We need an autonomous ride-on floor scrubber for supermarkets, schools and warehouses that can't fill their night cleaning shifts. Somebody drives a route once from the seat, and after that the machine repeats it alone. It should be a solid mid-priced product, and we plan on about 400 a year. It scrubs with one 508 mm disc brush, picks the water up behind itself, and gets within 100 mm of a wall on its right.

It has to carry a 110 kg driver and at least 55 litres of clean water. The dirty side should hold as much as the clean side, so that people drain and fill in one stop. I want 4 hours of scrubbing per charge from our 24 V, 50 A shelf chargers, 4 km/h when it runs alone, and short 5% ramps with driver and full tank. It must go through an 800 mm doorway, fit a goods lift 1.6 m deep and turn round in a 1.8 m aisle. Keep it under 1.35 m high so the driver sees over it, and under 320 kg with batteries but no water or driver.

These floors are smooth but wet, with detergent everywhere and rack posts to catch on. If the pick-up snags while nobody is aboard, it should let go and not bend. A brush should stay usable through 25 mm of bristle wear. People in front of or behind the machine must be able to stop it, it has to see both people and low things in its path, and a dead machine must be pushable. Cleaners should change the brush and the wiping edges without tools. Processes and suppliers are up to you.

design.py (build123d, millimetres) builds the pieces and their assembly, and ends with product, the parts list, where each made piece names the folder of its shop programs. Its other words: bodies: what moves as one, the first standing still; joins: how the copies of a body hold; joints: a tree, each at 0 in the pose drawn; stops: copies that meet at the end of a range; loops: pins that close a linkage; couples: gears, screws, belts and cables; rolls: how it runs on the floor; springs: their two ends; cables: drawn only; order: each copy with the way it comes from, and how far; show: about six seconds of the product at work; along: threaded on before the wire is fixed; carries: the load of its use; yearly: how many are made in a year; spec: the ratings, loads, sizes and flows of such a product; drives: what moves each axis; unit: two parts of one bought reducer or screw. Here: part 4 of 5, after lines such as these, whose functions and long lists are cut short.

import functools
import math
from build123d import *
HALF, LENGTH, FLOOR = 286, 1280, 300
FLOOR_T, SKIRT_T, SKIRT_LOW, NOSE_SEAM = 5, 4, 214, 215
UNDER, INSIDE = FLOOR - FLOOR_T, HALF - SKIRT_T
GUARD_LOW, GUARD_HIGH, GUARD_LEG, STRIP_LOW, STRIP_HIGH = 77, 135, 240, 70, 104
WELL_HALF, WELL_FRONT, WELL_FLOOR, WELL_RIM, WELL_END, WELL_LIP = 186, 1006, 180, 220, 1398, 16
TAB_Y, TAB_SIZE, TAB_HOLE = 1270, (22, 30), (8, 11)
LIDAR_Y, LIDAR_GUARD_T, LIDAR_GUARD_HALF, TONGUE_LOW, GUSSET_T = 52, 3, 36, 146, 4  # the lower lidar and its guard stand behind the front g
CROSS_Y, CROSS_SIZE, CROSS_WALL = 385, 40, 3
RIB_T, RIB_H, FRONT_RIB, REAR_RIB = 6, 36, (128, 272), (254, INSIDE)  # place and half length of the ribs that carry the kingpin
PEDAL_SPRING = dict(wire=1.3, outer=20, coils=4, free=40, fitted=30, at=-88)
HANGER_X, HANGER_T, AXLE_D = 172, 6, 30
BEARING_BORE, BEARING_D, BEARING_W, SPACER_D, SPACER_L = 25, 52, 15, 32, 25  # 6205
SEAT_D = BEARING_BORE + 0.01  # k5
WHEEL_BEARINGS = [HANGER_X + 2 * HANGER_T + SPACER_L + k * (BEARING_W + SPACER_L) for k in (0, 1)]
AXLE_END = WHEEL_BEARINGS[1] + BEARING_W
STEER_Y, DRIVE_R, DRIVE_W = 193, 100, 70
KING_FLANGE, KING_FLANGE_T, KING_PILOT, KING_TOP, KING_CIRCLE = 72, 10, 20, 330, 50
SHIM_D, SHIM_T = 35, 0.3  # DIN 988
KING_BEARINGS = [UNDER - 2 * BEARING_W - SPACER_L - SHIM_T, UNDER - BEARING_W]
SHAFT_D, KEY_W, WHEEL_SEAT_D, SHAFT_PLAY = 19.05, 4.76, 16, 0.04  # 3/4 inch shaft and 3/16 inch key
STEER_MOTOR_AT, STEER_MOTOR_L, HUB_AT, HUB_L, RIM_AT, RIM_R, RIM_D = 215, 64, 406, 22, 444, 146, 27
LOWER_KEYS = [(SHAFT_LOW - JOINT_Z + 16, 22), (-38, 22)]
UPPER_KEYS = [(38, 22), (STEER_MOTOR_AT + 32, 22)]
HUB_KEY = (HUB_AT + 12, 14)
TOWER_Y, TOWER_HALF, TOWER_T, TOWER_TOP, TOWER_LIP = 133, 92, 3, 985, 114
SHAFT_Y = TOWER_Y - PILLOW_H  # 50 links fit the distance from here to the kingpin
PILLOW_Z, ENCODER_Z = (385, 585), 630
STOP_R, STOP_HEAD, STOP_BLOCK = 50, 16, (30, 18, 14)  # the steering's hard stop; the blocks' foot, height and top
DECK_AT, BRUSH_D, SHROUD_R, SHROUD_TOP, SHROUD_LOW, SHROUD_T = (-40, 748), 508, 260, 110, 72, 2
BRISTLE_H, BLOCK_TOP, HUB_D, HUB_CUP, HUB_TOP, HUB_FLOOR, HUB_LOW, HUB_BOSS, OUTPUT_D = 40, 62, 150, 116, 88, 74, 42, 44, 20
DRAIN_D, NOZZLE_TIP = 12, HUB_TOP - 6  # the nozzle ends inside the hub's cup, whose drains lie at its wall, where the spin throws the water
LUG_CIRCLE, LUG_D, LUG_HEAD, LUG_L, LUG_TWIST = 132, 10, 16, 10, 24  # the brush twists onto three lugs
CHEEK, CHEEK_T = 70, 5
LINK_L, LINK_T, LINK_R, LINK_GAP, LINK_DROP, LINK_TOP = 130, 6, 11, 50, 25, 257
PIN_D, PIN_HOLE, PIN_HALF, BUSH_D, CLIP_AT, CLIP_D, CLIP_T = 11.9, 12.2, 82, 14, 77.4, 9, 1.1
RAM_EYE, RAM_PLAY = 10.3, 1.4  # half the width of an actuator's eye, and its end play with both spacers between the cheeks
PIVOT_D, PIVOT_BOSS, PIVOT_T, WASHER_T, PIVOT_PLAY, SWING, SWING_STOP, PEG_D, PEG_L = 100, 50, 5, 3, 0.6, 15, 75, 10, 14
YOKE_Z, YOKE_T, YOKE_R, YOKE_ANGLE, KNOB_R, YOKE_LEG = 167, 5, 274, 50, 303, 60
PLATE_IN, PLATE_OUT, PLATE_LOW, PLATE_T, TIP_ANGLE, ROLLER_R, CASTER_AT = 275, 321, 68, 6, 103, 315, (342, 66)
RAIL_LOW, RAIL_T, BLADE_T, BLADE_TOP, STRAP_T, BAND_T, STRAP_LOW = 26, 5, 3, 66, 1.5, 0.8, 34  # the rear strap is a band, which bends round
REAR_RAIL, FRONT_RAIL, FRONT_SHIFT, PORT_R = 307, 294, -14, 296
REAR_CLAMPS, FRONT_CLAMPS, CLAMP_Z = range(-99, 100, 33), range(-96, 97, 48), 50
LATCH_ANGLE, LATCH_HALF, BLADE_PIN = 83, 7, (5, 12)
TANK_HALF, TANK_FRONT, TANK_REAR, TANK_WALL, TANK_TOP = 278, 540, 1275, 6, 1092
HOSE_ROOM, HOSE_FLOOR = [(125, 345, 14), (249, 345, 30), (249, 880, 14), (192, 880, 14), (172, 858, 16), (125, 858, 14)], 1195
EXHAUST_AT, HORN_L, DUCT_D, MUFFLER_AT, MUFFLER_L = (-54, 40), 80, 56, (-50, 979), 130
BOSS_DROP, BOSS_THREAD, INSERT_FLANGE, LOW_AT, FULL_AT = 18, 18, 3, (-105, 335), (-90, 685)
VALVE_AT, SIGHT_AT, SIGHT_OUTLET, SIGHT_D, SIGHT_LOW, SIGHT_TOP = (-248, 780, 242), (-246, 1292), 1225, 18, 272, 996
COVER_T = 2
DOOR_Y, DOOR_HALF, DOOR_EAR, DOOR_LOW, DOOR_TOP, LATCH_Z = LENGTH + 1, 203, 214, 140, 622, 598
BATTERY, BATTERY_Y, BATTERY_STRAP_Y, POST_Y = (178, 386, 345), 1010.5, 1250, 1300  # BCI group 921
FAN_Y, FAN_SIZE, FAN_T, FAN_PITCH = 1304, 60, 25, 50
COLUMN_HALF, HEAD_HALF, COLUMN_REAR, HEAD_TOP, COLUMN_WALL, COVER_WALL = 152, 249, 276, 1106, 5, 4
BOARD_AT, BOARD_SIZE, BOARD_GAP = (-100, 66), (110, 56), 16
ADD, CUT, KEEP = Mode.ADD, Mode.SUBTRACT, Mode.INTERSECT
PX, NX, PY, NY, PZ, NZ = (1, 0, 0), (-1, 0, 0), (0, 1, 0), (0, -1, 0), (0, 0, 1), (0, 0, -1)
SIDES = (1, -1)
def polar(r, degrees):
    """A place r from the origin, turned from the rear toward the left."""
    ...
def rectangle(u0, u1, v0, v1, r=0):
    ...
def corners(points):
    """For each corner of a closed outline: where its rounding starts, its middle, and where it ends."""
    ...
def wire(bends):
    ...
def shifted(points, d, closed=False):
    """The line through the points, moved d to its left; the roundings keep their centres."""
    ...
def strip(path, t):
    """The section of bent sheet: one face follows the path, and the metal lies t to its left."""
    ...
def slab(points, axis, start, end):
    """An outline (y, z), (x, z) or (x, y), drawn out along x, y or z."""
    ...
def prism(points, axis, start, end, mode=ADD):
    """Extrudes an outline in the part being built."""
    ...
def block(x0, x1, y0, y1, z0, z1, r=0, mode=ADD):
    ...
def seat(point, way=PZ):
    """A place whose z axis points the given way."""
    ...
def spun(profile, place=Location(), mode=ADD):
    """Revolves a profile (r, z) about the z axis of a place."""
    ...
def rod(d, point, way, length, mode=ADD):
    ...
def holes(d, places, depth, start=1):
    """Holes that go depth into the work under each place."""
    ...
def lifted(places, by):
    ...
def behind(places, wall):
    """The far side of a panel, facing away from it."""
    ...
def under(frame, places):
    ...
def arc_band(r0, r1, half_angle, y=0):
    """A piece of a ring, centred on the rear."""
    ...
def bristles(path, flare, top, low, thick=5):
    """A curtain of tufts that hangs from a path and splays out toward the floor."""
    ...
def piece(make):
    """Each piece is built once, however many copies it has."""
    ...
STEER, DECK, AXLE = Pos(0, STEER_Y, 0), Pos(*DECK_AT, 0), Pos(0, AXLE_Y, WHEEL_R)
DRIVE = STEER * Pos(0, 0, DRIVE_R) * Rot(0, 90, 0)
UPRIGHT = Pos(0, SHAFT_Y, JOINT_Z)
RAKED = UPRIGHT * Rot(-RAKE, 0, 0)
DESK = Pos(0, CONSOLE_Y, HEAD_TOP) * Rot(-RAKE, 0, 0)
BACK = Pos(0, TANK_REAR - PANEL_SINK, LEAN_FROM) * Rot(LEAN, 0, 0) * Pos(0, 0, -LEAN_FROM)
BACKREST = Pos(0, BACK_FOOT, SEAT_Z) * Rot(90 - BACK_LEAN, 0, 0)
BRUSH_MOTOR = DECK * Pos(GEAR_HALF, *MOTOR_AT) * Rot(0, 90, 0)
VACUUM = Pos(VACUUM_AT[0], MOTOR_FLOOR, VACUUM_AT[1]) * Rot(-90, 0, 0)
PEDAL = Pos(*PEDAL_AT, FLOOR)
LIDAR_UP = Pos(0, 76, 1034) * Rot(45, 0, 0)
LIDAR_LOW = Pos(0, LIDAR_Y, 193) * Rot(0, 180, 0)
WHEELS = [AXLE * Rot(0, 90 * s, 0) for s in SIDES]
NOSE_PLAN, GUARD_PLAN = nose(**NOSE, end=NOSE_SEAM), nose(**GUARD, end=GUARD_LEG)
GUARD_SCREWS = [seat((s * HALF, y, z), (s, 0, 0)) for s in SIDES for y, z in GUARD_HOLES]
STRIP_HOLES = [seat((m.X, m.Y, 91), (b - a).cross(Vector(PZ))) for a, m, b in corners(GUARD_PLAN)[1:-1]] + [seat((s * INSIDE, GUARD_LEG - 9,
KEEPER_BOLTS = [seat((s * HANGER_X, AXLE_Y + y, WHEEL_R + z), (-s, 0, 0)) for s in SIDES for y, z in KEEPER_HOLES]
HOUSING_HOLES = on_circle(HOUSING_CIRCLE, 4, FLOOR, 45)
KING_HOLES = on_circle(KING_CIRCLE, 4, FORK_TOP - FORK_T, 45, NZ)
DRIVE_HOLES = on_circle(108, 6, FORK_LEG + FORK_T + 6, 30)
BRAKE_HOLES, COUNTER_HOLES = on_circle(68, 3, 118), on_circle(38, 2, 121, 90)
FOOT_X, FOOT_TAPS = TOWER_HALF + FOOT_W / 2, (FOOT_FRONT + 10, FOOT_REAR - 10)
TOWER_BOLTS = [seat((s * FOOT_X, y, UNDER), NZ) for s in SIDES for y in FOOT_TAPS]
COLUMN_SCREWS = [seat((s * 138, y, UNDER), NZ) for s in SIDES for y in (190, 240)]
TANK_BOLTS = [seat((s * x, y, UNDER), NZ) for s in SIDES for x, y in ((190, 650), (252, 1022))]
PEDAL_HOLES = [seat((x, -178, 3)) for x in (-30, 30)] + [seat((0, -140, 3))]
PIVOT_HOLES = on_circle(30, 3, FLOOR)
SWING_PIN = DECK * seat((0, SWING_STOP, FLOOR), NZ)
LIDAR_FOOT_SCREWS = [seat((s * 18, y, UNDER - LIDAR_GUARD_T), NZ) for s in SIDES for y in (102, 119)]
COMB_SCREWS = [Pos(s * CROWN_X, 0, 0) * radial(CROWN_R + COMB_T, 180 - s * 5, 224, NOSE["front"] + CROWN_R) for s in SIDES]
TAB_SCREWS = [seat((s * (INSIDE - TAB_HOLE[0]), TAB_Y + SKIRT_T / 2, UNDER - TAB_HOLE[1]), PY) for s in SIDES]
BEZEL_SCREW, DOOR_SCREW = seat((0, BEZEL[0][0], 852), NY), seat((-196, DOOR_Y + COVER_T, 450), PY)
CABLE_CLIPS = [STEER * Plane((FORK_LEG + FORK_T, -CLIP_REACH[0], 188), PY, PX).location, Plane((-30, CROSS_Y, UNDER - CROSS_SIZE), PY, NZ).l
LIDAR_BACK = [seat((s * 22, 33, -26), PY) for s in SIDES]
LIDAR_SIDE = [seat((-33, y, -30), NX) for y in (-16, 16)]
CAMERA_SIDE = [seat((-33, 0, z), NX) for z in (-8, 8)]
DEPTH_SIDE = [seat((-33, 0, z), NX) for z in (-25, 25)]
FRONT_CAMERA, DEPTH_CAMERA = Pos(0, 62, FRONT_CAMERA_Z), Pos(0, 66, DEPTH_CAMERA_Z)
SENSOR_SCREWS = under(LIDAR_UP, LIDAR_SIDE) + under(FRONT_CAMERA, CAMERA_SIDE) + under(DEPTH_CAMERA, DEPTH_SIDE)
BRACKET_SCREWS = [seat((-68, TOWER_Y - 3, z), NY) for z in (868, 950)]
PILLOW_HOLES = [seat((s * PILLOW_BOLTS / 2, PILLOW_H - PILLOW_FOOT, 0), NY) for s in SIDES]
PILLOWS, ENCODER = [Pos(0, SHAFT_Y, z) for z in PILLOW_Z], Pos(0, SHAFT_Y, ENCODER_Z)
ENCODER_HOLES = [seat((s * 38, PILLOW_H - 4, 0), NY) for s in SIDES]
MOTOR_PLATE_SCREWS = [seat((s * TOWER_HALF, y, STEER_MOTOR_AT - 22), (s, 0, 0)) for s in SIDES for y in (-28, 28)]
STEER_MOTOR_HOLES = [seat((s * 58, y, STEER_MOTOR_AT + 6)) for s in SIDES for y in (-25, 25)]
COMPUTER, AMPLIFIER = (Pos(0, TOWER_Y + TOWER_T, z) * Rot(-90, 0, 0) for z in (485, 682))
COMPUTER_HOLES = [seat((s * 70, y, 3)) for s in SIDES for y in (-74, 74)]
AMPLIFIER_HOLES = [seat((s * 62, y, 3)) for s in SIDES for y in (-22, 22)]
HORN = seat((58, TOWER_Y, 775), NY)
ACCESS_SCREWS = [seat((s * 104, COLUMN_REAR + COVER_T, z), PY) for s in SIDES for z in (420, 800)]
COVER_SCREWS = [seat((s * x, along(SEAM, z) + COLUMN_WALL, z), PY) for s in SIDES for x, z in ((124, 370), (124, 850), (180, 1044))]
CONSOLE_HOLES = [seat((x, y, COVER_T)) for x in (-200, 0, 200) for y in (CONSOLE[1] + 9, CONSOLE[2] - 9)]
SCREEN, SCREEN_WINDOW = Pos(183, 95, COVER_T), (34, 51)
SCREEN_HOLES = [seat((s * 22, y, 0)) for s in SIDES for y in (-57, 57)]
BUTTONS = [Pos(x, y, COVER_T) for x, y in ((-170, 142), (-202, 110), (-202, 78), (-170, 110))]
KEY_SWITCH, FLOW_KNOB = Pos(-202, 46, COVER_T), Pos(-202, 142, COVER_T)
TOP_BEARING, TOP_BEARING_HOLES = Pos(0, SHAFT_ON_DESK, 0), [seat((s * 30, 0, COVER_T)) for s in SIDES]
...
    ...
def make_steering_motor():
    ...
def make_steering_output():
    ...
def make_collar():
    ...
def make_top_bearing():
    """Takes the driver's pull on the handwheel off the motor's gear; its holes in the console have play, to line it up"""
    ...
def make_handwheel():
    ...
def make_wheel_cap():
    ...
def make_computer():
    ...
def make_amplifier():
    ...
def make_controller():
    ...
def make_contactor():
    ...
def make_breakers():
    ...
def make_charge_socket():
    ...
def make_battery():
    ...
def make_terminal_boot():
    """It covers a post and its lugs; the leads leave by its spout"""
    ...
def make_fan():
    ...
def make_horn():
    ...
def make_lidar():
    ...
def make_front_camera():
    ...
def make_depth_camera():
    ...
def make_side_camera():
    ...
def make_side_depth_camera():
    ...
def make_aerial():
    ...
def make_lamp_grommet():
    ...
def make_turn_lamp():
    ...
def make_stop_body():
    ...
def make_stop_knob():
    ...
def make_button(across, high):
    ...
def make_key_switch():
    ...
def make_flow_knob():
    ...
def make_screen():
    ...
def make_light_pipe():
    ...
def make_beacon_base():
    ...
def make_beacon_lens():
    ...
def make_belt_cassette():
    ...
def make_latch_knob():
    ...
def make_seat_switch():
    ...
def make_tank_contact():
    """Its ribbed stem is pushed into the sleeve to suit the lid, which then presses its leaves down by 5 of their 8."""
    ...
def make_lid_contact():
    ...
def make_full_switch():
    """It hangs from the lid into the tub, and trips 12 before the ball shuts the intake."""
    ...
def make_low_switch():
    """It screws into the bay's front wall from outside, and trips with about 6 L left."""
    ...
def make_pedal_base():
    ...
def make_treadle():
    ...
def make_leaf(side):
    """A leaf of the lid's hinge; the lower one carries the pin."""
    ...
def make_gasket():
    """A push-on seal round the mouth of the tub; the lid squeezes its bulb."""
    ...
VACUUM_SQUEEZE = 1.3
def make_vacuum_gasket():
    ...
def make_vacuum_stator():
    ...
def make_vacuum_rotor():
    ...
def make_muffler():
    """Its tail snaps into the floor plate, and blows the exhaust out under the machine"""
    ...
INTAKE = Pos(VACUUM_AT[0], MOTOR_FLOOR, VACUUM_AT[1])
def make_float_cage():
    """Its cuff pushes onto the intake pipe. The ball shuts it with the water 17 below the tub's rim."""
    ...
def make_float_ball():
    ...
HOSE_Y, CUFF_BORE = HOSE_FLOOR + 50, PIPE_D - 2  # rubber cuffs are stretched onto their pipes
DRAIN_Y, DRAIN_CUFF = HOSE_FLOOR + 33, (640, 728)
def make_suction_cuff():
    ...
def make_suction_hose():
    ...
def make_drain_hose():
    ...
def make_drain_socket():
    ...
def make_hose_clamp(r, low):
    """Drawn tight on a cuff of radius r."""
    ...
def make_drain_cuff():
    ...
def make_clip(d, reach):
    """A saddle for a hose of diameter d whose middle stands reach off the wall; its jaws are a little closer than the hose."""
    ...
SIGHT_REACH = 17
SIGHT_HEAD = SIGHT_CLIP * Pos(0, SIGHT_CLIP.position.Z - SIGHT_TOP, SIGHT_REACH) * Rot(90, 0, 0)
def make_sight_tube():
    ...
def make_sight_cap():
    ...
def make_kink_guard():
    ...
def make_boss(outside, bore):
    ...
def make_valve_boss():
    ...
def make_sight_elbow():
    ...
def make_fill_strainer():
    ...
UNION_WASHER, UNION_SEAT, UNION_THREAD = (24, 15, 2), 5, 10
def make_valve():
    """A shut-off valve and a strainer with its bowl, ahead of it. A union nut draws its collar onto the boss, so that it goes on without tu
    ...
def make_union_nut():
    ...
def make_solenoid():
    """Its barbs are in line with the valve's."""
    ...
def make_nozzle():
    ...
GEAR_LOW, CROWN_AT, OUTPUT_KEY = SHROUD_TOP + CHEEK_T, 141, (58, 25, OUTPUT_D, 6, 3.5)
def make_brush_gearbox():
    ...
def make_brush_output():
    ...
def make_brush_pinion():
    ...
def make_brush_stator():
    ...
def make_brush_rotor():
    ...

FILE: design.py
@piece
def make_brush_lug():
    with BuildPart() as p:
        spun([(0, -13), (4, -13), (4, 0), (LUG_D / 2, 0), (LUG_D / 2, LUG_L), (LUG_HEAD / 2, LUG_L), (LUG_HEAD / 2, LUG_L + 7), (0, LUG_L + 7)])
        hexagon(5, LUG_L + 3, LUG_L + 7, CUT)
    return p.part


@piece
def make_brush():
    """Three keyholes take the hub's lugs. The drive turns each lug into its slot's end, where a sprung nib keeps it."""
    r, lugs, web = BRUSH_D / 2, LUG_CIRCLE / 2, BLOCK_TOP - LUG_L + 0.2
    with BuildPart() as p:
        spun([(50, BRISTLE_H), (50, BLOCK_TOP), (r - 14, BLOCK_TOP, 6), (r - 14, BRISTLE_H)])
        for row in (110, 150, 190, r - 30):
            spun([(row - 14, BRISTLE_H), (row + 14, BRISTLE_H), (row + 30, 0), (row, 0)])
        for a in (0, 120, 240):
            for at, start, end, width, top in ((lugs, a, a + LUG_TWIST, LUG_D + 0.4, BLOCK_TOP), (lugs, a, a + LUG_TWIST, LUG_HEAD + 1, web), (lugs + 9, a - 9, a + 14, 2, BLOCK_TOP)):
                with BuildSketch(Plane.XY.offset(BRISTLE_H)):
                    SlotArc(Edge.make_three_point_arc(*(polar(at, angle) for angle in (start, (start + end) / 2, end))), width)
                extrude(amount=top - BRISTLE_H, mode=CUT)
            disc(LUG_HEAD + 1.4, BRISTLE_H, BLOCK_TOP, CUT, polar(lugs, a + LUG_TWIST))
            disc(3, web, BLOCK_TOP, at=polar(lugs + LUG_D / 2 + 1, a + 2.6))
        holes(DRAIN_D + 8, HUB_DRAINS, HUB_FLOOR - BRISTLE_H)  # the water falls through these, inside the first row of tufts
    return p.part


@piece
def make_deck_skirt():
    with BuildPart() as p:
        spun(rectangle(SHROUD_R, SHROUD_R + 3, 78, 102))
        for s in SIDES:
            add(bristles(Edge.make_three_point_arc(*((*polar(SHROUD_R + 0.3, a * s), 0) for a in ((179.7, 90, 0.3) if s > 0 else (0.3, 90, 179.7)))), 4.5, 80, 3))
        holes(4.5, lifted(SKIRT_HOLES, 3), 4)
        block(-1, 1, SHROUD_R - 1, SHROUD_R + 4, 78, 102, mode=CUT)  # the ends of the strip
    return p.part


@piece
def make_front_strip():
    band = shifted(GUARD_PLAN, -3)
    with BuildPart() as p:
        prism(strip(band, 3), "z", STRIP_LOW, STRIP_HIGH)
        path = Wire(wire(corners(shifted(GUARD_PLAN, -0.4))).edges().filter_by(lambda e: (e @ 0.5).Y < GUARD_LEG - 0.1))
        add(bristles(path, 8, STRIP_LOW + 3, 4))
        holes(4.5, lifted(STRIP_HOLES, 3), 4)
    return p.part


RAM_L, RAM_TUBE, RAM_SLOT = ram_length(0), 100, 16


@piece
def make_ram_case():
    with BuildPart() as p:
        block(-8, 8, 0, 16, -8, 8)
        rod(24, (-RAM_EYE, 0, 0), PX, 2 * RAM_EYE)
        rod(12, (-RAM_EYE, 0, 0), PX, 2 * RAM_EYE, CUT)
        prism(rectangle(-16, 54, -18, 18, 15), "y", 15, 38)
        rod(30, (0, 38, 0), PY, RAM_TUBE - 38)
        rod(34, (35, 38, 0), PY, 62)
        rod(18.1, (0, 18, 0), PY, RAM_TUBE, CUT)
    return p.part


@piece
def make_ram_rod():
    """Its eye is a slot, so that what it has lowered floats on the floor under its own weight."""
    with BuildPart() as p:
        rod(18, (0, 38, 0), PY, RAM_L - RAM_SLOT - 45)
        with BuildSketch(Plane.YZ), Locations((RAM_L - RAM_SLOT / 2, 0)):
            SlotOverall(RAM_SLOT + 24, 24)
            SlotOverall(RAM_SLOT + 12, 12, mode=CUT)
        extrude(amount=RAM_EYE, both=True)
    return p.part


@piece
def make_star_knob():
    with BuildPart() as p:
        spun([(0, -YOKE_T - PLATE_T), (3, -YOKE_T - PLATE_T), (3, 0), (9, 0), (8, 16), (20, 20), (20, 30, 3), (0, 31)])
        for k in range(5):
            disc(16, 14, 32, CUT, polar(23, 72 * k))
    return p.part


@piece
def make_roller_stud():
    with BuildPart() as p:
        spun([(0, -PLATE_T), (3, -PLATE_T), (3, 0), (8, 0), (8, 1), (5, 1), (5, 9.4), (9, 9.4), (9, 11), (0, 11)])
        hexagon(13, 11, 17)
    return p.part


@piece
def make_roller():
    with BuildPart() as p:
        spun([(5.1, 1.2), (28, 1.2, 3), (28, 9.2, 3), (5.1, 9.2)])
    return p.part


CASTER_R, BLADE_BEND = 25, 4  # at work the blades bend until the casters touch the floor
CASTER_SET = 5.5  # the nuts on its stem raise a caster so far as the blades wear; set unlike, the two level the squeegee
CASTER_AXLE, CASTER_STEM = CASTER_R + BLADE_BEND - PLATE_LOW, PLATE_T + THIN_NUT + 4


@piece
def make_caster_fork():
    axle, crown = CASTER_AXLE, -THIN_NUT - CASTER_SET
    with BuildPart() as p:
        prism([(-13, crown), (-8, axle - 8, 7), (8, axle - 8, 7), (13, crown)], "x", -11, 11)
        block(-8.5, 8.5, -20, 20, axle - 10, crown - 3, mode=CUT)
        rod(6, (-11, 0, axle), PX, 22)
        disc(8, crown, CASTER_STEM)
    return p.part


@piece
def make_caster_wheel():
    with BuildPart() as p:
        spun([(3.1, -8.2), (CASTER_R, -8.2, 4), (CASTER_R, 8.2, 4), (3.1, 8.2)], Pos(0, 0, CASTER_AXLE) * Rot(0, 90, 0))
    return p.part


@piece
def make_strap_latch():
    """Its base is welded to the strap, and its draw bar hooks over the first pin and round the blade's tip."""
    r, tip = BAND_R + BAND_T, TIP_ANGLE + 1.6 - LATCH_ANGLE
    with BuildPart() as p:
        prism(Rot(0, 0, 1.5) * arc_band(r, r + 2, LATCH_HALF + 1.5), "z", CLAMP_Z - 11, CLAMP_Z + 11)
        prism([(-30, r + 0.5), (-26, r + 13, 4), (22, r + 9, 4), (36, r + 12), (36, r + 9), (20, r + 1)], "z", CLAMP_Z - 9, CLAMP_Z + 9)
        prism(Rot(0, 0, (tip + LATCH_HALF + 1) / 2) * arc_band(BAND_R, BAND_R + STRAP_T, (tip - LATCH_HALF - 1) / 2), "z", CLAMP_Z - 14, CLAMP_Z + 14)
        eye = slab(rectangle(r - 22, r, CLAMP_Z - 14, CLAMP_Z + 14), "x", 0, STRAP_T).cut(slab(rectangle(r - 17, r - 6, CLAMP_Z - 8, CLAMP_Z + 8, 2), "x", -1, 3))
        add(Rot(0, 0, tip) * eye)
        holes(BLADE_PIN[0] + 0.2, [Rot(0, 0, -LATCH_ANGLE) * BLADE_PINS[0]], STRAP_T + 1)
    return p.part


ELBOW_Z, ELBOW_L, ELBOW_R, ELBOW_ANGLE = 106, 48, 21.5, 60
ELBOW = Pos(0, PORT_R, PLATE_TOP) * Rot(0, 0, 90 - ELBOW_ANGLE)


@piece
def make_hose_elbow():
    with BuildPart() as p:
        with BuildLine():
            way = FilletPolyline((0, 0, 1), (0, 0, ELBOW_Z - PLATE_TOP), (ELBOW_L, 0, ELBOW_Z - PLATE_TOP), radius=22)
        with BuildSketch(Plane(way @ 0)):
            Circle(ELBOW_R)
            Circle(CUFF_BORE / 2, mode=CUT)
        sweep()
    return p.part


# ======================================================================== where the repeated parts go
def pin_ends(lift, pins, x):
    return [lift * Plane((s * x, y, z), x_dir=PZ, z_dir=(s, 0, 0)).location for y, z in pins for s in SIDES]


END_WASHERS = [*(wheel * Pos(0, 0, AXLE_END) for wheel in WHEELS), STEER * Pos(0, 0, KING_TOP), DECK * seat((0, 0, HUB_LOW), NZ)]
BEARINGS = [wheel * Pos(0, 0, z) for wheel in WHEELS for z in WHEEL_BEARINGS]
TAPER_BEARINGS = [STEER * Pos(0, 0, HOUSING_LOW), STEER * seat((0, 0, UNDER), NZ)]
KING_SPACER = STEER * Pos(0, 0, KING_BEARINGS[0] + BEARING_W)
KING_SHIM = KING_SPACER * Pos(0, 0, SPACER_L)
SPACERS = [wheel * Pos(0, 0, z - SPACER_L) for wheel in WHEELS for z in WHEEL_BEARINGS] + [KING_SPACER]
LINK_PINS = [lift * Pos(0, y, z) * Rot(0, 90, 0) for lift in LIFTS.values() for y, z in PINS]
LINKS = [lift * Pos(s * (CHEEK + 1.2 + LINK_T / 2), y, z) * Rot(-LINK_TILT, 0, 0) * Rot(0, 90, 0) for lift in LIFTS.values() for y, z in PINS[:2] for s in SIDES]
BUSHES, E_CLIPS = ([end for lift in LIFTS.values() for end in pin_ends(lift, PINS, x)] for x in (CHEEK + 0.2, CLIP_AT))
RAM_SPACERS = [end for lift in LIFTS.values() for end in pin_ends(lift, PINS[::3], RAM_EYE + RAM_PLAY / 4)]
RAMS = [lift * Pos(0, *PINS[0]) * Rot(-RAM_TILT, 0, 0) for lift in LIFTS.values()]
STOPS = [FRONT_STOP, REAR_STOP]
PANEL_NUTS = behind([FRONT_STOP, *SIDE_CAMERAS], COLUMN_WALL) + behind([REAR_STOP, START, BEACON, *under(DESK, [*BUTTONS, KEY_SWITCH, FLOW_KNOB])], COVER_T)
STANDOFFS = [DESK * seat((BOARD_AT[0] + x, BOARD_AT[1] + y, COVER_T), NZ) for x, y in BOARD_HOLES]
# heat-set inserts in the dry mouldings: thread, length and places
INSERTS = {"Lid insert": (6, 6, LID_HINGE), "Column insert": (6, 6, COLUMN_HOLES[0][1]), "Console insert": (4, 6, COLUMN_HOLES[3][1]), "Cover insert": (6, 8, lifted(COVER_SCREWS, -COLUMN_WALL))}
PILLOW_WASHERS = [place * hole for place in PILLOWS for hole in PILLOW_HOLES]
BOSSES = lifted([VALVE_PORT, SIGHT_PORT, LOW_PORT], -TANK_WALL)
VALVE = VALVE_PORT * Pos(0, 0, BOSS_DROP)
CASTER_NUTS = under(DECK, behind(CASTERS, 0) + lifted(CASTERS, PLATE_T))
# Every screw that isn't in a lock nut goes in with medium thread locker, and into an insert with 2 N m at most; the locker is not drawn
SCREWS = {
    "Guard screw": ("ISO7380", 6, 12, GUARD_SCREWS),
    "Strip screw": ("ISO7380", 4, 8, lifted(STRIP_HOLES, 3)),
    "Keeper bolt": ("ISO4017", 6, 12, KEEPER_BOLTS),
    "End screw": ("ISO7380", 8, 20, lifted(END_WASHERS, END_WASHER[2])),
    "Kingpin bolt": ("ISO4017", 8, 16, under(STEER, KING_HOLES)),
    "Housing bolt": ("ISO4017", 8, 16, under(STEER, HOUSING_HOLES)),
    "Drive screw": ("ISO4762", 6, 25, under(DRIVE, DRIVE_HOLES)),
    "Brake screw": ("ISO4762", 4, 20, under(DRIVE, BRAKE_HOLES)),
    "Counter screw": ("ISO7380", 3, 8, under(DRIVE, COUNTER_HOLES)),
    "Steering stop": ("ISO4762", 10, 20, [STEER * STOP_SCREW]),
    "Tower bolt": ("ISO4017", 8, 16, TOWER_BOLTS),

    "Pillow screw": ("ISO4017", 10, 30, lifted(PILLOW_WASHERS, WASHERS[10][2])),
    "Encoder screw": ("ISO7380", 4, 10, under(ENCODER, ENCODER_HOLES)),
    "Set screw": ("ISO4026", 6, 6, [*(place * PILLOW_SCREW for place in PILLOWS), ENCODER * ENCODER_SCREW, Pos(0, SHAFT_Y, 0) * SPROCKET_SCREW]),
    "Yoke screw": ("ISO4026", 6, 8, [UPRIGHT * YOKE_SCREWS[0], RAKED * YOKE_SCREWS[1]]),
    "Motor plate screw": ("ISO7380", 6, 12, under(RAKED, MOTOR_PLATE_SCREWS)),
    "Steering motor screw": ("ISO4762", 6, 16, under(RAKED, STEER_MOTOR_HOLES)),
    "Computer screw": ("ISO7380", 4, 8, under(COMPUTER, COMPUTER_HOLES) + under(AMPLIFIER, AMPLIFIER_HOLES)),
    "Column screw": ("ISO7380", 6, 12, COLUMN_SCREWS),
    "Cover screw": ("ISO7380", 6, 16, lifted(COVER_SCREWS, WIDE_WASHER[2])),
    "Access screw": ("ISO7380", 6, 16, ACCESS_SCREWS),
    "Console screw": ("ISO7380", 4, 8, under(DESK, CONSOLE_HOLES)),
    "Side screw": ("ISO7380", 4, 8, [place * hole for place in SIDE_DEPTHS for hole in SIDE_DEPTH_HOLES] + under(AERIAL, AERIAL_HOLES)),
    "Screen screw": ("ISO7380", 4, 8, under(DESK * SCREEN, SCREEN_HOLES)),
    "Board screw": ("ISO7380", 3, 8, lifted(STANDOFFS, COVER_T - BOARD.position.Z)),
    "Sensor screw": ("ISO7380", 4, 8, SENSOR_SCREWS),
    "Bracket screw": ("ISO7380", 6, 10, BRACKET_SCREWS),
    "Lidar screw": ("ISO7380", 4, 8, under(LIDAR_LOW, LIDAR_BACK)),
    "Lidar guard screw": ("ISO7380", 5, 8, LIDAR_FOOT_SCREWS),
    "Pedal screw": ("ISO7380", 5, 8, under(PEDAL, PEDAL_HOLES)),
    "Tank bolt": ("ISO4017", 8, 20, lifted(TANK_BOLTS, TANK_WASHER[2])),
    "Hinge screw": ("ISO7380", 6, 8, lifted(TANK_HINGE + LID_HINGE, 2)),
    "Panel screw": ("ISO7380", 6, 10, under(BACK, PANEL_SCREWS)),
    "Cassette screw": ("ISO7380", 4, 8, [place * hole for place in CASSETTES for hole in CASSETTE_HOLES]),
    "Vacuum screw": ("ISO4762", 6, 16, under(VACUUM, VACUUM_HOLES)),
    "Controller screw": ("ISO7380", 6, 12, under(CONTROLLER, CONTROLLER_HOLES) + under(CONTACTOR, FOOT_HOLES) + under(BREAKERS, FOOT_HOLES)),
    "Socket screw": ("ISO4762", 3, 20, under(SOCKET, SOCKET_HOLES)),
    "Catch screw": ("ISO7380", 6, 12, CATCH_SCREWS),
    "Clip screw": ("ISO7380", 4, 8, lifted([HOSE_CLIP, SIGHT_CLIP], 3)),
    "Solenoid screw": ("ISO7380", 5, 12, SOLENOID_SCREWS),
    "Battery screw": ("ISO4017", 5, 8, BATTERY_SCREWS),
    "Hood screw": ("ISO7380", 4, 8, HOOD_SCREWS),
    "Gearbox bolt": ("ISO4017", 8, 20, under(DECK, GEAR_BOLTS)),
    "Brush motor screw": ("ISO4762", 6, 16, under(BRUSH_MOTOR, BRUSH_MOTOR_HOLES)),
    "Skirt screw": ("TAPPING", 4.2, 9.5, under(DECK, lifted(SKIRT_HOLES, 3))),
    "Pivot screw": ("ISO10642", 6, 20, under(DECK, PIVOT_HOLES)),
    "Top bearing screw": ("ISO7380", 5, 8, under(DESK * TOP_BEARING, TOP_BEARING_HOLES)),
    "Cable clip screw": ("ISO7380", 5, 8, lifted(CABLE_CLIPS, 2)),
    "Fan screw": ("ISO7380", 4, 10, under(FAN, FAN_HOLES)),
    "Comb screw": ("ISO7380", 4, 8, COMB_SCREWS),
    "Tab screw": ("ISO7380", 5, 8, TAB_SCREWS),
    "Trim screw": ("ISO7380", 4, 6, [BEZEL_SCREW, DOOR_SCREW]),
}


def screws(name):
    return [place * make_screw(*SCREWS[name][:3]) for place in SCREWS[name][3]]


def inserts(name):
    return [place * make_insert(*INSERTS[name][:2]) for place in INSERTS[name][2]]


def closed_inserts(name):
    return [place * make_closed_insert(TANK_INSERTS[name][0]) for place in TANK_INSERTS[name][1]]


def spun_inserts(name):
    return [place * make_spun_insert(SPUN_INSERTS[name][0]) for place in SPUN_INSERTS[name][1]]


def clinch_nuts(name):
    return [place * make_clinch_nut(CLINCHES[name][0]) for place in CLINCHES[name][1]]


if __name__ == "__main__":
    assembly = Compound(children=[
        make_floor_plate(),  # Floor plate-1
        make_nose_band(),  # Nose band-1
        *[Pos(s * (HALF - SKIRT_T / 2), 0, 0) * make_side_plate() for s in SIDES],  # Side plate
        Pos(0, CROSS_Y, UNDER - CROSS_SIZE / 2) * make_cross_member(),  # Cross member-1
        Pos(0, FRONT_RIB[0], UNDER) * make_front_rib(),  # Front rib-1
        Pos(0, REAR_RIB[0], UNDER) * make_rear_rib(),  # Rear rib-1
        *[Pos(s * STOP_R, STEER_Y - STOP_HEAD / 2, FLOOR) * make_stop_block() for s in SIDES],  # Stop block
        SWING_PIN * make_peg(PEG_D, PEG_L),  # Swing stop-1
        make_battery_well(),  # Battery well-1
        Pos(0, WELL_FRONT, 0) * make_well_front(),  # Well front-1
        Pos(0, WELL_END, 0) * make_well_lip(),  # Well lip-1
        *[Pos(s * INSIDE, TAB_Y, UNDER) * Rot(0, 0, 90 - 90 * s) * make_corner_tab() for s in SIDES],  # Corner tab
        make_lidar_comb(),  # Lidar comb-1
        *[AXLE * Pos(s * (HANGER_X + HANGER_T / 2), 0, 0) * make_axle_hanger() for s in SIDES],  # Axle hanger
        LIFTS["deck"] * make_deck_hanger(),  # Deck hanger-1
        make_front_guard(),  # Front guard-1
        make_front_strip(),  # Bristle strip-1
        Pos(0, 0, FLOOR) * make_mat(),  # Mat-1
        Pos(*HARNESS_HOLE[:2], FLOOR) * make_grommet(HARNESS_HOLE[2]),  # Harness grommet-1
        Pos(*HOSE_HOLE[:2], FLOOR) * make_grommet(HOSE_HOLE[2]),  # Hose grommet-1
        *[Pos(x, y, FLOOR) * make_grommet(d) for x, y, d in CABLE_HOLES],  # Grommet
        PEDAL * make_pedal_base(),  # Pedal base-1
        PEDAL * make_treadle(),  # Treadle-1
        PEDAL * Pos(0, PEDAL_SPRING["at"], 3) * make_pedal_spring(),  # Pedal spring-1
        make_lidar_guard(),  # Lidar guard-1
        *[Pos(s * (LIDAR_GUARD_HALF - GUSSET_T), 0, 0) * make_guard_gusset() for s in SIDES],  # Guard gusset
        *[place * make_lidar() for place in (LIDAR_LOW, LIDAR_UP)],  # Lidar

        AXLE * Rot(0, 90, 0) * make_rear_axle(),  # Rear axle-1
        *[AXLE * Pos(s * (HANGER_X + 1.5 * HANGER_T), 0, 0) * make_axle_keeper() for s in SIDES],  # Axle keeper
        *[place * make_rear_hub() for place in WHEELS],  # Rear hub
        *[place * make_rear_tyre() for place in WHEELS],  # Rear tyre
        *[place * make_inner_ring() for place in BEARINGS],  # Inner ring
        *[place * make_outer_ring() for place in BEARINGS],  # Outer ring
        *[place * make_bearing_spacer() for place in SPACERS],  # Bearing spacer
        *[place * make_washer(*END_WASHER) for place in END_WASHERS],  # End washer

        STEER * make_fork(),  # Fork-1
        STEER * make_kingpin(),  # Kingpin-1
        STEER * make_bearing_housing(),  # Bearing housing-1
        *[place * make_bearing_cone() for place in TAPER_BEARINGS],  # Bearing cone
        *[place * make_bearing_cup() for place in TAPER_BEARINGS],  # Bearing cup
        KING_SHIM * make_washer(SHIM_D, BEARING_BORE + 0.1, SHIM_T),  # Kingpin shim-1
        *[place * make_cable_clip() for place in CABLE_CLIPS],  # Cable clip
        DRIVE * make_drive_tyre(),  # Drive tyre-1
        DRIVE * make_gear_case(),  # Gear case-1
        DRIVE * make_wheel_spindle(),  # Wheel spindle-1
        DRIVE * make_sun_gear(),  # Sun gear-1
        DRIVE * make_traction_stator(),  # Traction stator-1
        DRIVE * make_traction_rotor(),  # Traction rotor-1
        DRIVE * make_brake(),  # Brake-1
        DRIVE * make_brake_disc(),  # Brake disc-1
        DRIVE * make_wheel_encoder(),  # Wheel encoder-1
        DRIVE * make_encoder_disc(),  # Encoder disc-1
        STEER * make_key(*KING_KEY[:2], SEAT_D, *KING_KEY[2:], 7),  # Kingpin key-1
        STEER * make_big_sprocket(),  # Big sprocket-1
        STEER * behind([STOP_SCREW], SPROCKET_T)[0] * make_lock_nut(10),  # Stop nut-1
        Pos(0, SHAFT_Y, 0) * make_small_sprocket(),  # Small sprocket-1
        make_chain(),  # Chain-1

        make_tower(),  # Tower-1
        *[Pos(s * FOOT_X, 0, FLOOR) * make_tower_foot() for s in SIDES],  # Tower foot
        *[Pos(0, TOWER_Y + TOWER_T, z) * make_nut_bar() for z in PILLOW_Z],  # Nut bar
        *[place * make_grommet(TOWER_EYE, TOWER_T) for place in TOWER_EYES],  # Tower grommet
        RAKED * make_motor_plate(),  # Motor plate-1
        UPRIGHT * make_lower_shaft(),  # Lower shaft-1
        RAKED * make_upper_shaft(),  # Upper shaft-1
        *[frame * Pos(0, 0, at) * make_key(0, length, SHAFT_D) for frame, keys in ((UPRIGHT, LOWER_KEYS), (RAKED, UPPER_KEYS)) for at, length in keys],  # Shaft key
        RAKED * make_key(*HUB_KEY, WHEEL_SEAT_D),  # Handwheel key-1
        *[place * make_pillow_block() for place in PILLOWS],  # Pillow block
        *[place * make_pillow_ring() for place in PILLOWS],  # Pillow ring
        *[place * make_washer(*WASHERS[10]) for place in PILLOW_WASHERS],  # Pillow washer
        ENCODER * make_steering_encoder(),  # Steering encoder-1
        ENCODER * make_encoder_sleeve(),  # Encoder sleeve-1
        UPRIGHT * make_yoke(-1),  # Lower yoke-1
        RAKED * make_cross(),  # Cross-1
        RAKED * make_yoke(1),  # Upper yoke-1
        RAKED * make_steering_motor(),  # Steering motor-1
        RAKED * make_steering_output(),  # Steering output-1
        RAKED * make_collar(),  # Collar-1
        RAKED * make_handwheel(),  # Handwheel-1
        RAKED * Pos(0, 0, HUB_AT + HUB_L) * make_washer(*WASHERS[12]),  # Handwheel washer-1
        RAKED * Pos(0, 0, HUB_AT + HUB_L + WASHERS[12][2]) * make_lock_nut(12),  # Handwheel nut-1
        RAKED * make_wheel_cap(),  # Handwheel cap-1
        COMPUTER * make_computer(),  # Computer-1
        AMPLIFIER * make_amplifier(),  # Amplifier-1
        HORN * make_horn(),  # Horn-1

        make_column_housing(),  # Column housing-1
        make_front_cover(),  # Front cover-1
        *[place * make_washer(*WIDE_WASHER) for place in COVER_SCREWS],  # Cover washer
        make_access_panel(),  # Access panel-1
        make_bezel(),  # Bezel-1
        make_lidar_hood(),  # Lidar hood-1
        make_sensor_bracket(),  # Sensor bracket-1
        FRONT_CAMERA * make_front_camera(),  # Front camera-1
        DEPTH_CAMERA * make_depth_camera(),  # Depth camera-1
        *[place * make_side_camera() for place in SIDE_CAMERAS],  # Side camera
        *[place * make_side_depth_camera() for place in SIDE_DEPTHS],  # Side depth camera
        AERIAL * make_aerial(),  # Aerial-1
        *[place * make_lamp_grommet() for place in LAMPS],  # Lamp grommet
        *[place * make_turn_lamp() for place in LAMPS],  # Turn lamp
        *[place * make_stop_body() for place in STOPS],  # Stop switch
        *[place * make_stop_knob() for place in STOPS],  # Stop knob
        *[place * make_panel_nut() for place in PANEL_NUTS],  # Panel nut
        DESK * make_console(),  # Console-1
        DESK * TOP_BEARING * make_top_bearing(),  # Top bearing-1
        DESK * SCREEN * make_screen(),  # Screen-1
        *[DESK * place * make_button(29, 2) for place in BUTTONS],  # Button
        DESK * KEY_SWITCH * make_key_switch(),  # Key switch-1
        DESK * FLOW_KNOB * make_flow_knob(),  # Flow knob-1
        DESK * BOARD * make_console_board(),  # Console board-1
        *[place * make_standoff() for place in STANDOFFS],  # Standoff
        *[DESK * Pos(BOARD_AT[0] + x, BOARD_AT[1] + y, COVER_T) * make_light_pipe() for x, y in LEVEL_LAMPS],  # Light pipe

        make_tank_body(),  # Tank body-1
        make_recovery_tub(),  # Recovery tub-1
        make_tub_weld(),  # Tub weld-1
        *[place * make_washer(*TANK_WASHER) for place in TANK_BOLTS],  # Tank washer
        make_gasket(),  # Lid gasket-1
        make_seat_lid(),  # Seat lid-1
        SEAT * make_seat_pad(),  # Seat pad-1
        BACKREST * make_back_pad(),  # Back pad-1
        SEAT_SWITCH * make_seat_switch(),  # Seat switch-1
        CONTACTS[0] * Pos(0, 0, -SLEEVE_L) * make_lead_sleeve(),  # Lead sleeve-1
        CONTACTS[0] * make_tank_contact(),  # Tank contact-1
        CONTACTS[1] * make_lid_contact(),  # Lid contact-1
        FULL_PORT * make_full_switch(),  # Full switch-1
        LOW_PORT * Pos(0, 0, BOSS_DROP) * make_low_switch(),  # Low switch-1
        make_leaf(-1),  # Lower leaf-1
        make_leaf(1),  # Upper leaf-1
        VACUUM * Pos(0, 0, -VACUUM_SQUEEZE) * make_vacuum_gasket(),  # Vacuum gasket-1
        VACUUM * make_vacuum_stator(),  # Vacuum motor-1
        VACUUM * make_vacuum_rotor(),  # Vacuum rotor-1
        Pos(*MUFFLER_AT, FLOOR) * make_muffler(),  # Muffler-1
        DUCT * Pos(0, 0, DUCT_PIPE[2]) * make_exhaust_duct(),  # Exhaust duct-1
        INTAKE_PORT * Pos(0, 0, INTAKE_PIPE[2]) * make_intake_pipe(),  # Intake pipe-1
        CONDUIT * Pos(0, 0, CONDUIT_PIPE[2]) * make_conduit(),  # Conduit-1
        INTAKE * make_float_cage(),  # Float cage-1
        INTAKE * make_float_ball(),  # Float ball-1
        SUCTION_PORT * Pos(0, 0, SUCTION_PIPE[2]) * make_suction_pipe(),  # Suction pipe-1
        make_suction_cuff(),  # Suction cuff-1
        make_suction_hose(),  # Suction hose-1
        DRAIN_PORT * Pos(0, 0, DRAIN_PIPE[2]) * make_drain_pipe(),  # Drain pipe-1
        DRAIN_PORT * make_drain_socket(),  # Drain socket-1
        DRAIN_PORT * make_hose_clamp(23, 11),  # Hose clamp-1
        make_drain_hose(),  # Drain hose-1
        Pos(HOSE_CLIP.position.X, DRAIN_Y, 0) * make_drain_cuff(),  # Drain cap-1
        HOSE_CLIP * make_clip(48, DRAIN_Y - HOSE_FLOOR),  # Hose clip-1
        BOSSES[0] * make_valve_boss(),  # Valve boss-1
        BOSSES[1] * make_boss(*SIGHT_BOSS),  # Sight boss-1
        BOSSES[2] * make_boss(*SWITCH_BOSS),  # Switch boss-1
        SIGHT_PORT * Pos(0, 0, BOSS_DROP) * make_sight_elbow(),  # Sight elbow-1
        make_sight_tube(),  # Sight tube-1
        SIGHT_HEAD * make_sight_cap(),  # Sight cap-1
        Pos(*SIGHT_AT, FLOOR - 3) * make_kink_guard(),  # Kink guard-1
        SIGHT_CLIP * make_clip(SIGHT_D, SIGHT_REACH),  # Sight clip-1
        FILL_PORT * make_fill_strainer(),  # Fill strainer-1
        VALVE * make_valve(),  # Shut-off valve-1
        VALVE * make_union_nut(),  # Union nut-1
        VALVE * make_washer(*UNION_WASHER),  # Union washer-1
        make_solenoid(),  # Solenoid valve-1
        CONTROLLER * make_controller(),  # Controller-1
        CONTACTOR * make_contactor(),  # Contactor-1
        BREAKERS * make_breakers(),  # Breakers-1
        SOCKET * make_charge_socket(),  # Charge socket-1
        BACK * make_rear_panel(),  # Rear panel-1
        BOX * make_rear_box(),  # Rear box-1
        FAN * make_fan(),  # Fan-1
        START * make_button(40, 7.5),  # Start button-1
        BEACON * make_beacon_base(),  # Beacon base-1
        BEACON * make_beacon_lens(),  # Beacon lens-1
        *[place * make_belt_cassette() for place in CASSETTES],  # Belt cassette
        *[place * make_battery() for place in BATTERIES],  # Battery
        Pos(0, BATTERY_STRAP_Y, 0) * make_battery_strap(),  # Battery strap-1
        Pos(0, BATTERY_STRAP_Y, 0) * make_strap_pad(),  # Strap pad-1

        *[place * make_terminal_boot() for place in POSTS],  # Terminal boot
        Pos(0, DOOR_Y, 0) * make_battery_door(),  # Battery door-1
        make_battery_hood(),  # Battery hood-1
        make_door_catch(),  # Door catch-1
        LATCH * make_latch_knob(),  # Latch knob-1

        *[place * make_link() for place in LINKS],  # Link
        *[place * make_bush() for place in BUSHES],  # Bush
        *[place * make_link_pin() for place in LINK_PINS],  # Link pin
        *[place * make_e_clip() for place in E_CLIPS],  # E-clip
        *[place * make_ram_spacer() for place in RAM_SPACERS],  # Actuator spacer
        *[place * make_ram_case() for place in RAMS],  # Actuator
        *[place * make_ram_rod() for place in RAMS],  # Actuator rod
        DECK * make_deck_plate(),  # Deck plate-1
        DECK * make_shroud(),  # Shroud-1
        DECK * make_deck_skirt(),  # Deck skirt-1
        DECK * NOZZLE * make_nozzle(),  # Nozzle-1
        DECK * make_brush_gearbox(),  # Brush gearbox-1
        DECK * make_brush_output(),  # Brush shaft-1
        BRUSH_MOTOR * make_brush_pinion(),  # Brush pinion-1
        BRUSH_MOTOR * make_brush_stator(),  # Brush motor-1
        BRUSH_MOTOR * make_brush_rotor(),  # Brush rotor-1
        DECK * make_key(*OUTPUT_KEY),  # Brush key-1
        DECK * make_brush_hub(),  # Brush hub-1
        *[DECK * place * make_brush_lug() for place in BRUSH_LUGS],  # Brush lug
        DECK * make_brush(),  # Brush-1

        DECK * make_swing_pivot(),  # Swing pivot-1
        *[DECK * Pos(0, 0, z) * make_swing_washer() for z in (PIVOT_LOW + PIVOT_T, UNDER - WASHER_T)],  # Swing washer
        DECK * make_swing_carrier(),  # Swing carrier-1
        DECK * make_squeegee_yoke(),  # Squeegee yoke-1
        *[DECK * Pos(s * (CHEEK - CHEEK_T / 2), 0, 0) * make_yoke_ear() for s in SIDES],  # Yoke ear
        DECK * make_squeegee_plate(),  # Squeegee plate-1
        DECK * make_rear_rail(),  # Rear rail-1
        DECK * make_front_rail(),  # Front rail-1
        DECK * make_rear_blade(),  # Rear blade-1
        DECK * make_front_blade(),  # Front blade-1
        DECK * make_rear_strap(),  # Rear strap-1
        DECK * make_front_strap(),  # Front strap-1
        DECK * Rot(0, 0, LATCH_ANGLE) * make_strap_latch(),  # Strap latch-1
        *[DECK * place * make_peg(*BLADE_PIN) for place in lifted(BLADE_PINS, -CLAMP_STACK)],  # Blade pin
        *[DECK * place * make_thumb_screw() for place in FRONT_SCREWS],  # Blade screw
        DECK * Pos(0, PORT_R, PLATE_TOP) * make_hose_spigot(),  # Hose spigot-1
        DECK * ELBOW * make_hose_elbow(),  # Hose elbow-1
        *[DECK * place * make_star_knob() for place in KNOBS],  # Star knob
        *[DECK * place * make_roller_stud() for place in ROLLERS],  # Roller stud
        *[DECK * place * make_roller() for place in ROLLERS],  # Wall roller
        *[DECK * place * make_caster_fork() for place in CASTERS],  # Caster fork
        *[DECK * place * make_caster_wheel() for place in CASTERS],  # Caster wheel
        *[place * make_thin_nut() for place in CASTER_NUTS],  # Caster nut
        *[DECK * place * make_dome_nut() for place in lifted(CASTERS, PLATE_T + THIN_NUT)],  # Dome nut

        *clinch_nuts("Guard nut"),  # Guard nut
        *clinch_nuts("Tower nut"),  # Tower nut
        *clinch_nuts("Computer nut"),  # Computer nut
        *clinch_nuts("Motor plate nut"),  # Motor plate nut
        *clinch_nuts("Cassette nut"),  # Cassette nut
        *clinch_nuts("Latch nut"),  # Latch nut
        *spun_inserts("Floor insert"),  # Floor insert
        *spun_inserts("Roof insert"),  # Roof insert
        *closed_inserts("Tank insert"),  # Tank insert
        *closed_inserts("Clip insert"),  # Clip insert
        *spun_inserts("Socket insert"),  # Socket insert
        *inserts("Console insert"),  # Console insert
        *inserts("Lid insert"),  # Lid insert
        *inserts("Column insert"),  # Column insert
        *inserts("Cover insert"),  # Cover insert
        *screws("Guard screw"),  # Guard screw
        *screws("Strip screw"),  # Strip screw
        *screws("Keeper bolt"),  # Keeper bolt
        *screws("End screw"),  # End screw
        *screws("Kingpin bolt"),  # Kingpin bolt
        *screws("Housing bolt"),  # Housing bolt
        *screws("Drive screw"),  # Drive screw
        *screws("Brake screw"),  # Brake screw
        *screws("Counter screw"),  # Counter screw
        *screws("Steering stop"),  # Steering stop
        *screws("Tower bolt"),  # Tower bolt
        *screws("Pillow screw"),  # Pillow screw
        *screws("Encoder screw"),  # Encoder screw
        *screws("Set screw"),  # Set screw
        *screws("Yoke screw"),  # Yoke screw
        *screws("Motor plate screw"),  # Motor plate screw
        *screws("Steering motor screw"),  # Steering motor screw
        *screws("Computer screw"),  # Computer screw
        *screws("Column screw"),  # Column screw
        *screws("Cover screw"),  # Cover screw
        *screws("Access screw"),  # Access screw
        *screws("Console screw"),  # Console screw
        *screws("Side screw"),  # Side screw
        *screws("Screen screw"),  # Screen screw
        *screws("Board screw"),  # Board screw
        *screws("Sensor screw"),  # Sensor screw
        *screws("Bracket screw"),  # Bracket screw
        *screws("Lidar screw"),  # Lidar screw
        *screws("Lidar guard screw"),  # Lidar guard screw
        *screws("Pedal screw"),  # Pedal screw
        *screws("Tank bolt"),  # Tank bolt
        *screws("Hinge screw"),  # Hinge screw
        *screws("Panel screw"),  # Panel screw
        *screws("Cassette screw"),  # Cassette screw
        *screws("Vacuum screw"),  # Vacuum screw
        *screws("Controller screw"),  # Controller screw
        *screws("Socket screw"),  # Socket screw
        *screws("Catch screw"),  # Catch screw
        *screws("Clip screw"),  # Clip screw
        *screws("Solenoid screw"),  # Solenoid screw
        *screws("Battery screw"),  # Battery screw
        *screws("Hood screw"),  # Hood screw
        *screws("Gearbox bolt"),  # Gearbox bolt
        *screws("Brush motor screw"),  # Brush motor screw
        *screws("Skirt screw"),  # Skirt screw
        *screws("Pivot screw"),  # Pivot screw
        *screws("Top bearing screw"),  # Top bearing screw
        *screws("Cable clip screw"),  # Cable clip screw
        *screws("Fan screw"),  # Fan screw
        *screws("Comb screw"),  # Comb screw
        *screws("Tab screw"),  # Tab screw
        *screws("Trim screw"),  # Trim screw
    ])


# ======================================================================== the product
RED, GREY, SLATE, BLACK, BLACK_PAINT = "#f0381e plastic", "#85888c plastic", "#474b55 paint", "#1b1b1d plastic", "#26272b paint"
STEEL, STAINLESS, ZINC, RUBBER, ALLOY = "mild steel S235", "stainless steel 304", "zinc steel", "black rubber", "aluminium 6061-T6"
PITCH = {3: 0.5, 4: 0.7, 5: 0.8, 6: 1, 8: 1.25, 10: 1.5, 12: 1.75, 16: 1.5, 20: 1.5, PANEL_THREAD: 1, VALVE_BOSS[1]: 1.814}
ORIGIN, FASTENERS = Location(), SCREWS | INSERTS | TANK_INSERTS | SPUN_INSERTS | CLINCHES


def xyz(v):
    return [round(c, 4) + 0.0 for c in Vector(v)]


def spot(place, *point):
    return xyz((place * Pos(*point)).position if point else place.position)


def way_of(place, way=PZ):
    return xyz((place * Pos(way)).position - place.position)


def thread(d, places, start, end, male=False):
    return [{"male": male, "d": d, "pitch": PITCH[d], "from": spot(q, 0, 0, -start), "to": spot(q, 0, 0, -end)} for q in places]


def made(material, finish, *names, **more):
    return {name: {"folder": name.lower().replace(" ", "_"), "material": material, "finish": finish, **more} for name in names}


def unit(sold_as, *parts):
    """A bought unit and its parts: name, finish, material, grams, threads."""
    return {name: {"bought": sold_as, "finish": finish, "material": material, "grams": grams, **({"threads": rest[0]} if rest else {})} for name, finish, material, grams, *rest in parts}


def copies(name, *numbers):
    """The copies with these numbers, or all copies of a screw, an insert or a clinch nut."""
    return [f"{name}-{k}" for k in numbers or range(1, len(FASTENERS[name][-1]) + 1)]


def first(*names):
    return [name + "-1" for name in names]


BARREL = thread(PANEL_THREAD, [ORIGIN], 0, 16, True)
PIECES = {
    **made(STEEL, SLATE, "Floor plate", "Nose band", "Side plate", "Cross member", "Battery well", "Well front", "Axle hanger", "Deck hanger", "Front guard", "Lidar guard", "Tower", "Motor plate",
           "Access panel", "Bezel", "Lidar hood", "Sensor bracket", "Battery door", "Battery hood", "Door catch", "Battery strap", "Front rib", "Rear rib", "Stop block", "Tower foot", "Nut bar",
           "Well lip", "Corner tab", "Lidar comb", "Guard gusset"),
    **made("structural steel S355", BLACK_PAINT, "Fork"),
    **made(STEEL, BLACK_PAINT, "Console", "Rear panel", "Rear box", "Deck plate", "Swing carrier", "Squeegee yoke", "Yoke ear", "Squeegee plate", "Rear rail", "Front rail", "Hose spigot"),
    **made(STEEL, ZINC, "Axle keeper", "Link", "Bearing spacer"),
    **made("steel C45", ZINC, "Rear axle", "Kingpin", "Bearing housing", "Lower shaft", "Upper shaft", "Swing pivot", "Link pin"),
    **made(STAINLESS, "stainless steel", "Front strap", "Pedal spring"),
    **made(STAINLESS, "stainless steel", "Rear strap", flexible=True),
    **made("aluminium 5052-H32", BLACK_PAINT, "Shroud"),
    **made(ALLOY, "aluminium", "Brush hub"),
    **made("acetal (POM)", BLACK, "Swing washer", "Actuator spacer"),
    **made("HDPE", RED, "Tank body", "Recovery tub", "Front cover"),
    **made("HDPE", GREY, "Seat lid", "Column housing"),
    **made("HDPE", BLACK, "Suction pipe", "Drain pipe", "Intake pipe", "Conduit", "Exhaust duct", "Lead sleeve"),
    **made("foam", BLACK, "Seat pad", "Back pad"),
    **made("rubber NR", "#8a5545 rubber", "Mat"),
    **made("rubber NBR", "#4f7c8c rubber", "Rear blade", "Front blade"),
    **made("FR4", "green", "Console board"),
    **{name: {"bought": f"TAPPING {d}x{length}" if standard == "TAPPING" else f"{standard} M{d}x{length}"} for name, (standard, d, length, _) in SCREWS.items()},
    **{name: {"bought": f"INSERT M{d}x{length}"} for name, (d, length, _) in INSERTS.items()},
    **{name: {"bought": f"CLINCH M{d}"} for name, (d, _) in CLINCHES.items()},
    **{name: unit(f"knurled heat-set insert M{d} x {2 * d} with a closed end", (name, "brass", "brass C360", round(0.018 * d ** 3, 1), thread(d, [ORIGIN], 0, 2 * d - 1.5)))[name] for name, (d, _) in TANK_INSERTS.items()},
    **{name: unit(f"closed HDPE spin-weld plug with a moulded-in brass M{d} thread", (name, BLACK, "HDPE", round(0.03 * d ** 3 + 1), thread(d, [ORIGIN], -INSERT_FLANGE, 2 * d - INSERT_FLANGE)))[name]
       for name, (d, _) in SPUN_INSERTS.items()},
    **{name: {"bought": sold_as} for name, sold_as in (("Inner ring", "BEARING 6205"), ("Outer ring", "BEARING 6205"), ("E-clip", "DIN6799 9"), ("Standoff", "STANDOFF M3x18"), ("Caster nut", "ISO4035 M8"),
                                                       ("Handwheel nut", "ISO7040 M12"), ("Handwheel washer", "ISO7089 M12"), ("Pillow washer", "ISO7089 M10"),
                                                       ("Stop nut", "ISO7040 M10"), ("Swing stop", f"ISO2338 {PEG_D}x{PEG_L}"), ("Dome nut", "DIN1587 M8"), ("Blade pin", "ISO2338 {}x{}".format(*BLADE_PIN)))},
    **unit("wide washer 6.4 x 16 x 1.6", ("Cover washer", ZINC, STEEL, 3)),
    **unit("wide washer 8.4 x 40 x 3", ("Tank washer", ZINC, STEEL, 28)),
    **unit("knurled thumb screw M5 x 10", ("Blade screw", "stainless steel", STAINLESS, 6, thread(5, [ORIGIN], 0, 10, True))),
    **unit("rubber-lined P-clip for a 10 cable", ("Cable clip", ZINC, STEEL, 6)),
    **unit("sealed taper roller bearing 30205, C0 33 kN", ("Bearing cone", "steel", "bearing steel 100Cr6", 100), ("Bearing cup", "steel", "bearing steel 100Cr6", 50)),
    **unit("shim rings DIN 988 25 x 35, set of 0.1 to 1", ("Kingpin shim", "steel", STEEL, 1)),
    **unit("two-bolt plain flange bearing 3/4 inch", ("Top bearing", BLACK, "acetal (POM)", 22, thread(5, TOP_BEARING_HOLES, COVER_T, COVER_T + 7))),
    **unit("shoulder screw 10 x 10, M8", ("Brush lug", "stainless steel", STAINLESS, 22, thread(8, [ORIGIN], 0, 13, True))),
    **unit("shaft end washer 8.4 x 32 x 3", ("End washer", ZINC, STEEL, 18)),
    **unit("cable grommet for a 46 hole", ("Harness grommet", RUBBER, "rubber EPDM", 4)),
    **unit("grommet for a 52 hole", ("Hose grommet", RUBBER, "rubber EPDM", 5)),
    **unit("cable grommet for a 30 hole", ("Tower grommet", RUBBER, "rubber EPDM", 2)),
    **unit("cable grommet for a 22 hole", ("Grommet", RUBBER, "rubber EPDM", 2)),
    **unit("panel nut M22 x 1", ("Panel nut", BLACK, "PA6", 1, thread(PANEL_THREAD, [ORIGIN], 0, -PANEL_NUT_T))),
    **unit("parallel key 8 x 7 x 22", ("Kingpin key", "steel", "steel C45", 9)),
    **unit("parallel key 3/16 x 3/16 x 22", ("Shaft key", "steel", "steel C45", 4)),
    **unit("parallel key 3/16 x 3/16 x 14", ("Handwheel key", "steel", "steel C45", 2)),
    **unit("parallel key 6 x 6 x 25", ("Brush key", "steel", "steel C45", 7)),
    **unit("flanged plastic bush 12 x 14 x 7", ("Bush", "#d8d2b0 plastic", "acetal (POM)", 1)),
    **unit("solid wheel 240 x 80 for two 6205 bearings", ("Rear hub", "#55565a paint", "aluminium A356", 950), ("Rear tyre", "#8c887c rubber", "rubber NR", 1950)),
    **unit("planetary wheel gearbox 21:1 with tyre 200 x 70", ("Drive tyre", "#3a3a3a rubber", "TPU", 1300), ("Gear case", "#77756f paint", "aluminium A356", 3100),
           ("Wheel spindle", "steel", "ductile iron", 2100, thread(6, DRIVE_HOLES, 14, 28)), ("Sun gear", "steel", "case-hardening steel 16MnCr5", 115)),
    **unit("traction motor 24 V 400 W 2800 rpm", ("Traction stator", BLACK_PAINT, STEEL, 2900, thread(4, BRAKE_HOLES, 14, 24)), ("Traction rotor", "copper", STEEL, 1700)),
    **unit("spring-applied brake 24 V 4 N m with a latching hand release", ("Brake", ZINC, STEEL, 380, thread(3, COUNTER_HOLES, 3, 10)), ("Brake disc", "steel", STEEL, 60)),
    **unit("quadrature encoder 5 V with a ribbed push-on hub for 12 mm", ("Wheel encoder", BLACK, "PC", 12), ("Encoder disc", BLACK, "PC", 2)),
    **unit("sprocket ISO 06B 44 teeth, bored to order: 25 mm keyed bore and one 10.5 hole", ("Big sprocket", "blackened steel", "steel C45", 900)),
    **unit("sprocket ISO 06B 11 teeth, 3/4 inch keyed bore", ("Small sprocket", "blackened steel", "steel C45", 75, thread(6, [SPROCKET_SCREW], 0, 6))),
    **unit("roller chain ISO 06B, 50 links", ("Chain", "blackened steel", "steel C45", 110)),
    **unit("pillow block bearing UCP204-12", ("Pillow block", "#3b5d8c paint", "cast iron", 480), ("Pillow ring", "steel", "bearing steel 100Cr6", 160, thread(6, [PILLOW_SCREW], 0, 6))),
    **unit("multi-turn absolute encoder 5 V, geared for 16 turns without a battery, 3/4 inch hollow shaft", ("Steering encoder", BLACK, ALLOY, 150), ("Encoder sleeve", "stainless steel", STAINLESS, 40, thread(6, [ENCODER_SCREW], 0, 6))),
    **unit("universal joint, 3/4 inch keyed bores", ("Lower yoke", ZINC, "steel C45", 200, thread(6, YOKE_SCREWS[:1], 0, 8)), ("Cross", "steel", "steel C45", 35), ("Upper yoke", ZINC, "steel C45", 200, thread(6, YOKE_SCREWS[1:], 0, 8))),
    **unit("hollow-shaft steering motor 24 V 50 W with a 16:1 planetary gear that turns back freely, 10 N m at 30 rpm", ("Steering motor", BLACK_PAINT, ALLOY, 1900), ("Steering output", "steel", "steel C45", 210)),
    **unit("two-screw clamp collar 3/4 inch", ("Collar", "blackened steel", STEEL, 75)),
    **unit("handwheel 320, foam on a steel core", ("Handwheel", BLACK, "TPU", 1100)),
    **unit("handwheel cap", ("Handwheel cap", BLACK, "PP", 14)),
    **unit("navigation computer with 4G modem 24 V 45 W", ("Computer", "aluminium", ALLOY, 1700)),
    **unit("steering amplifier 24 V 10 A", ("Amplifier", "#23408c paint", ALLOY, 320)),
    **unit("machine controller 24 V 90 A with traction, brush, vacuum, actuator, brake, valve and switched 15 A outputs, and level, charge and two actuator position inputs", ("Controller", BLACK_PAINT, ALLOY, 900)),
    **unit("main contactor 24 V 100 A with 100 A fuse", ("Contactor", BLACK, "PA6-GF30", 450)),
    **unit("block of six circuit breakers 50, 30, 30, 30, 15 and 4 A", ("Breakers", BLACK, "PA6-GF30", 260)),
    **unit("battery charging connector 24 V 50 A with a pilot contact", ("Charge socket", "#c8c8c8 plastic", "PC", 45)),
    **unit("AGM battery 12 V 234 Ah", ("Battery", "#4a4c50 plastic", "PP", 61750)),
    **unit("push-on battery terminal boot", ("Terminal boot", RUBBER, "rubber EPDM", 9)),
    **unit("self-adhesive EPDM cushion for a 40 strap, 5 of foam with solid lips over both edges", ("Strap pad", RUBBER, "foam", 20)),
    **unit("fan 60 x 25, 24 V 3 W, IP55, with threaded corners", ("Fan", BLACK, "PA6-GF30", 65, thread(4, FAN_HOLES, COVER_T, COVER_T + FAN_T))),
    **unit("snap-in reed float switch with a sealing flange, 24 V", ("Full switch", "white plastic", "PP", 12)),
    **unit("side-entry reed float switch M20 x 1.5, 24 V", ("Low switch", "white plastic", "PP", 20, thread(SWITCH_BOSS[1], [ORIGIN], 0, BOSS_THREAD, True))),
    **unit("horn 24 V 10 W", ("Horn", BLACK_PAINT, STEEL, 140, thread(6, [ORIGIN], 0, 8, True))),
    **unit("2D lidar 24 V 4 W, 270 degrees", ("Lidar", BLACK, "PC", 250, thread(4, LIDAR_BACK + LIDAR_SIDE, 3, 11))),
    **unit("USB camera 5 V 1 W", ("Front camera", BLACK, "PC", 40, thread(4, CAMERA_SIDE, 3, 11))),
    **unit("time-of-flight depth camera 5 V 4 W", ("Depth camera", BLACK, ALLOY, 140, thread(4, DEPTH_SIDE, 3, 11))),
    **unit("panel camera 5 V 1 W", ("Side camera", BLACK, "PC", 30, BARREL)),
    **unit("flat depth camera 5 V 2 W", ("Side depth camera", BLACK, "PC", 35)),
    **unit("4G blade aerial", ("Aerial", BLACK, "ASA", 20)),
    **unit("grommet-mount marker lamp 24 V 1 W", ("Lamp grommet", RUBBER, "rubber EPDM", 3), ("Turn lamp", "#d8730f plastic", "PC", 6)),
    **unit("emergency stop 22 mm, two normally closed contacts 24 V 6 A", ("Stop switch", "#e0b818 plastic", "PA6", 45, BARREL), ("Stop knob", "#d0202c plastic", "PA6", 15)),
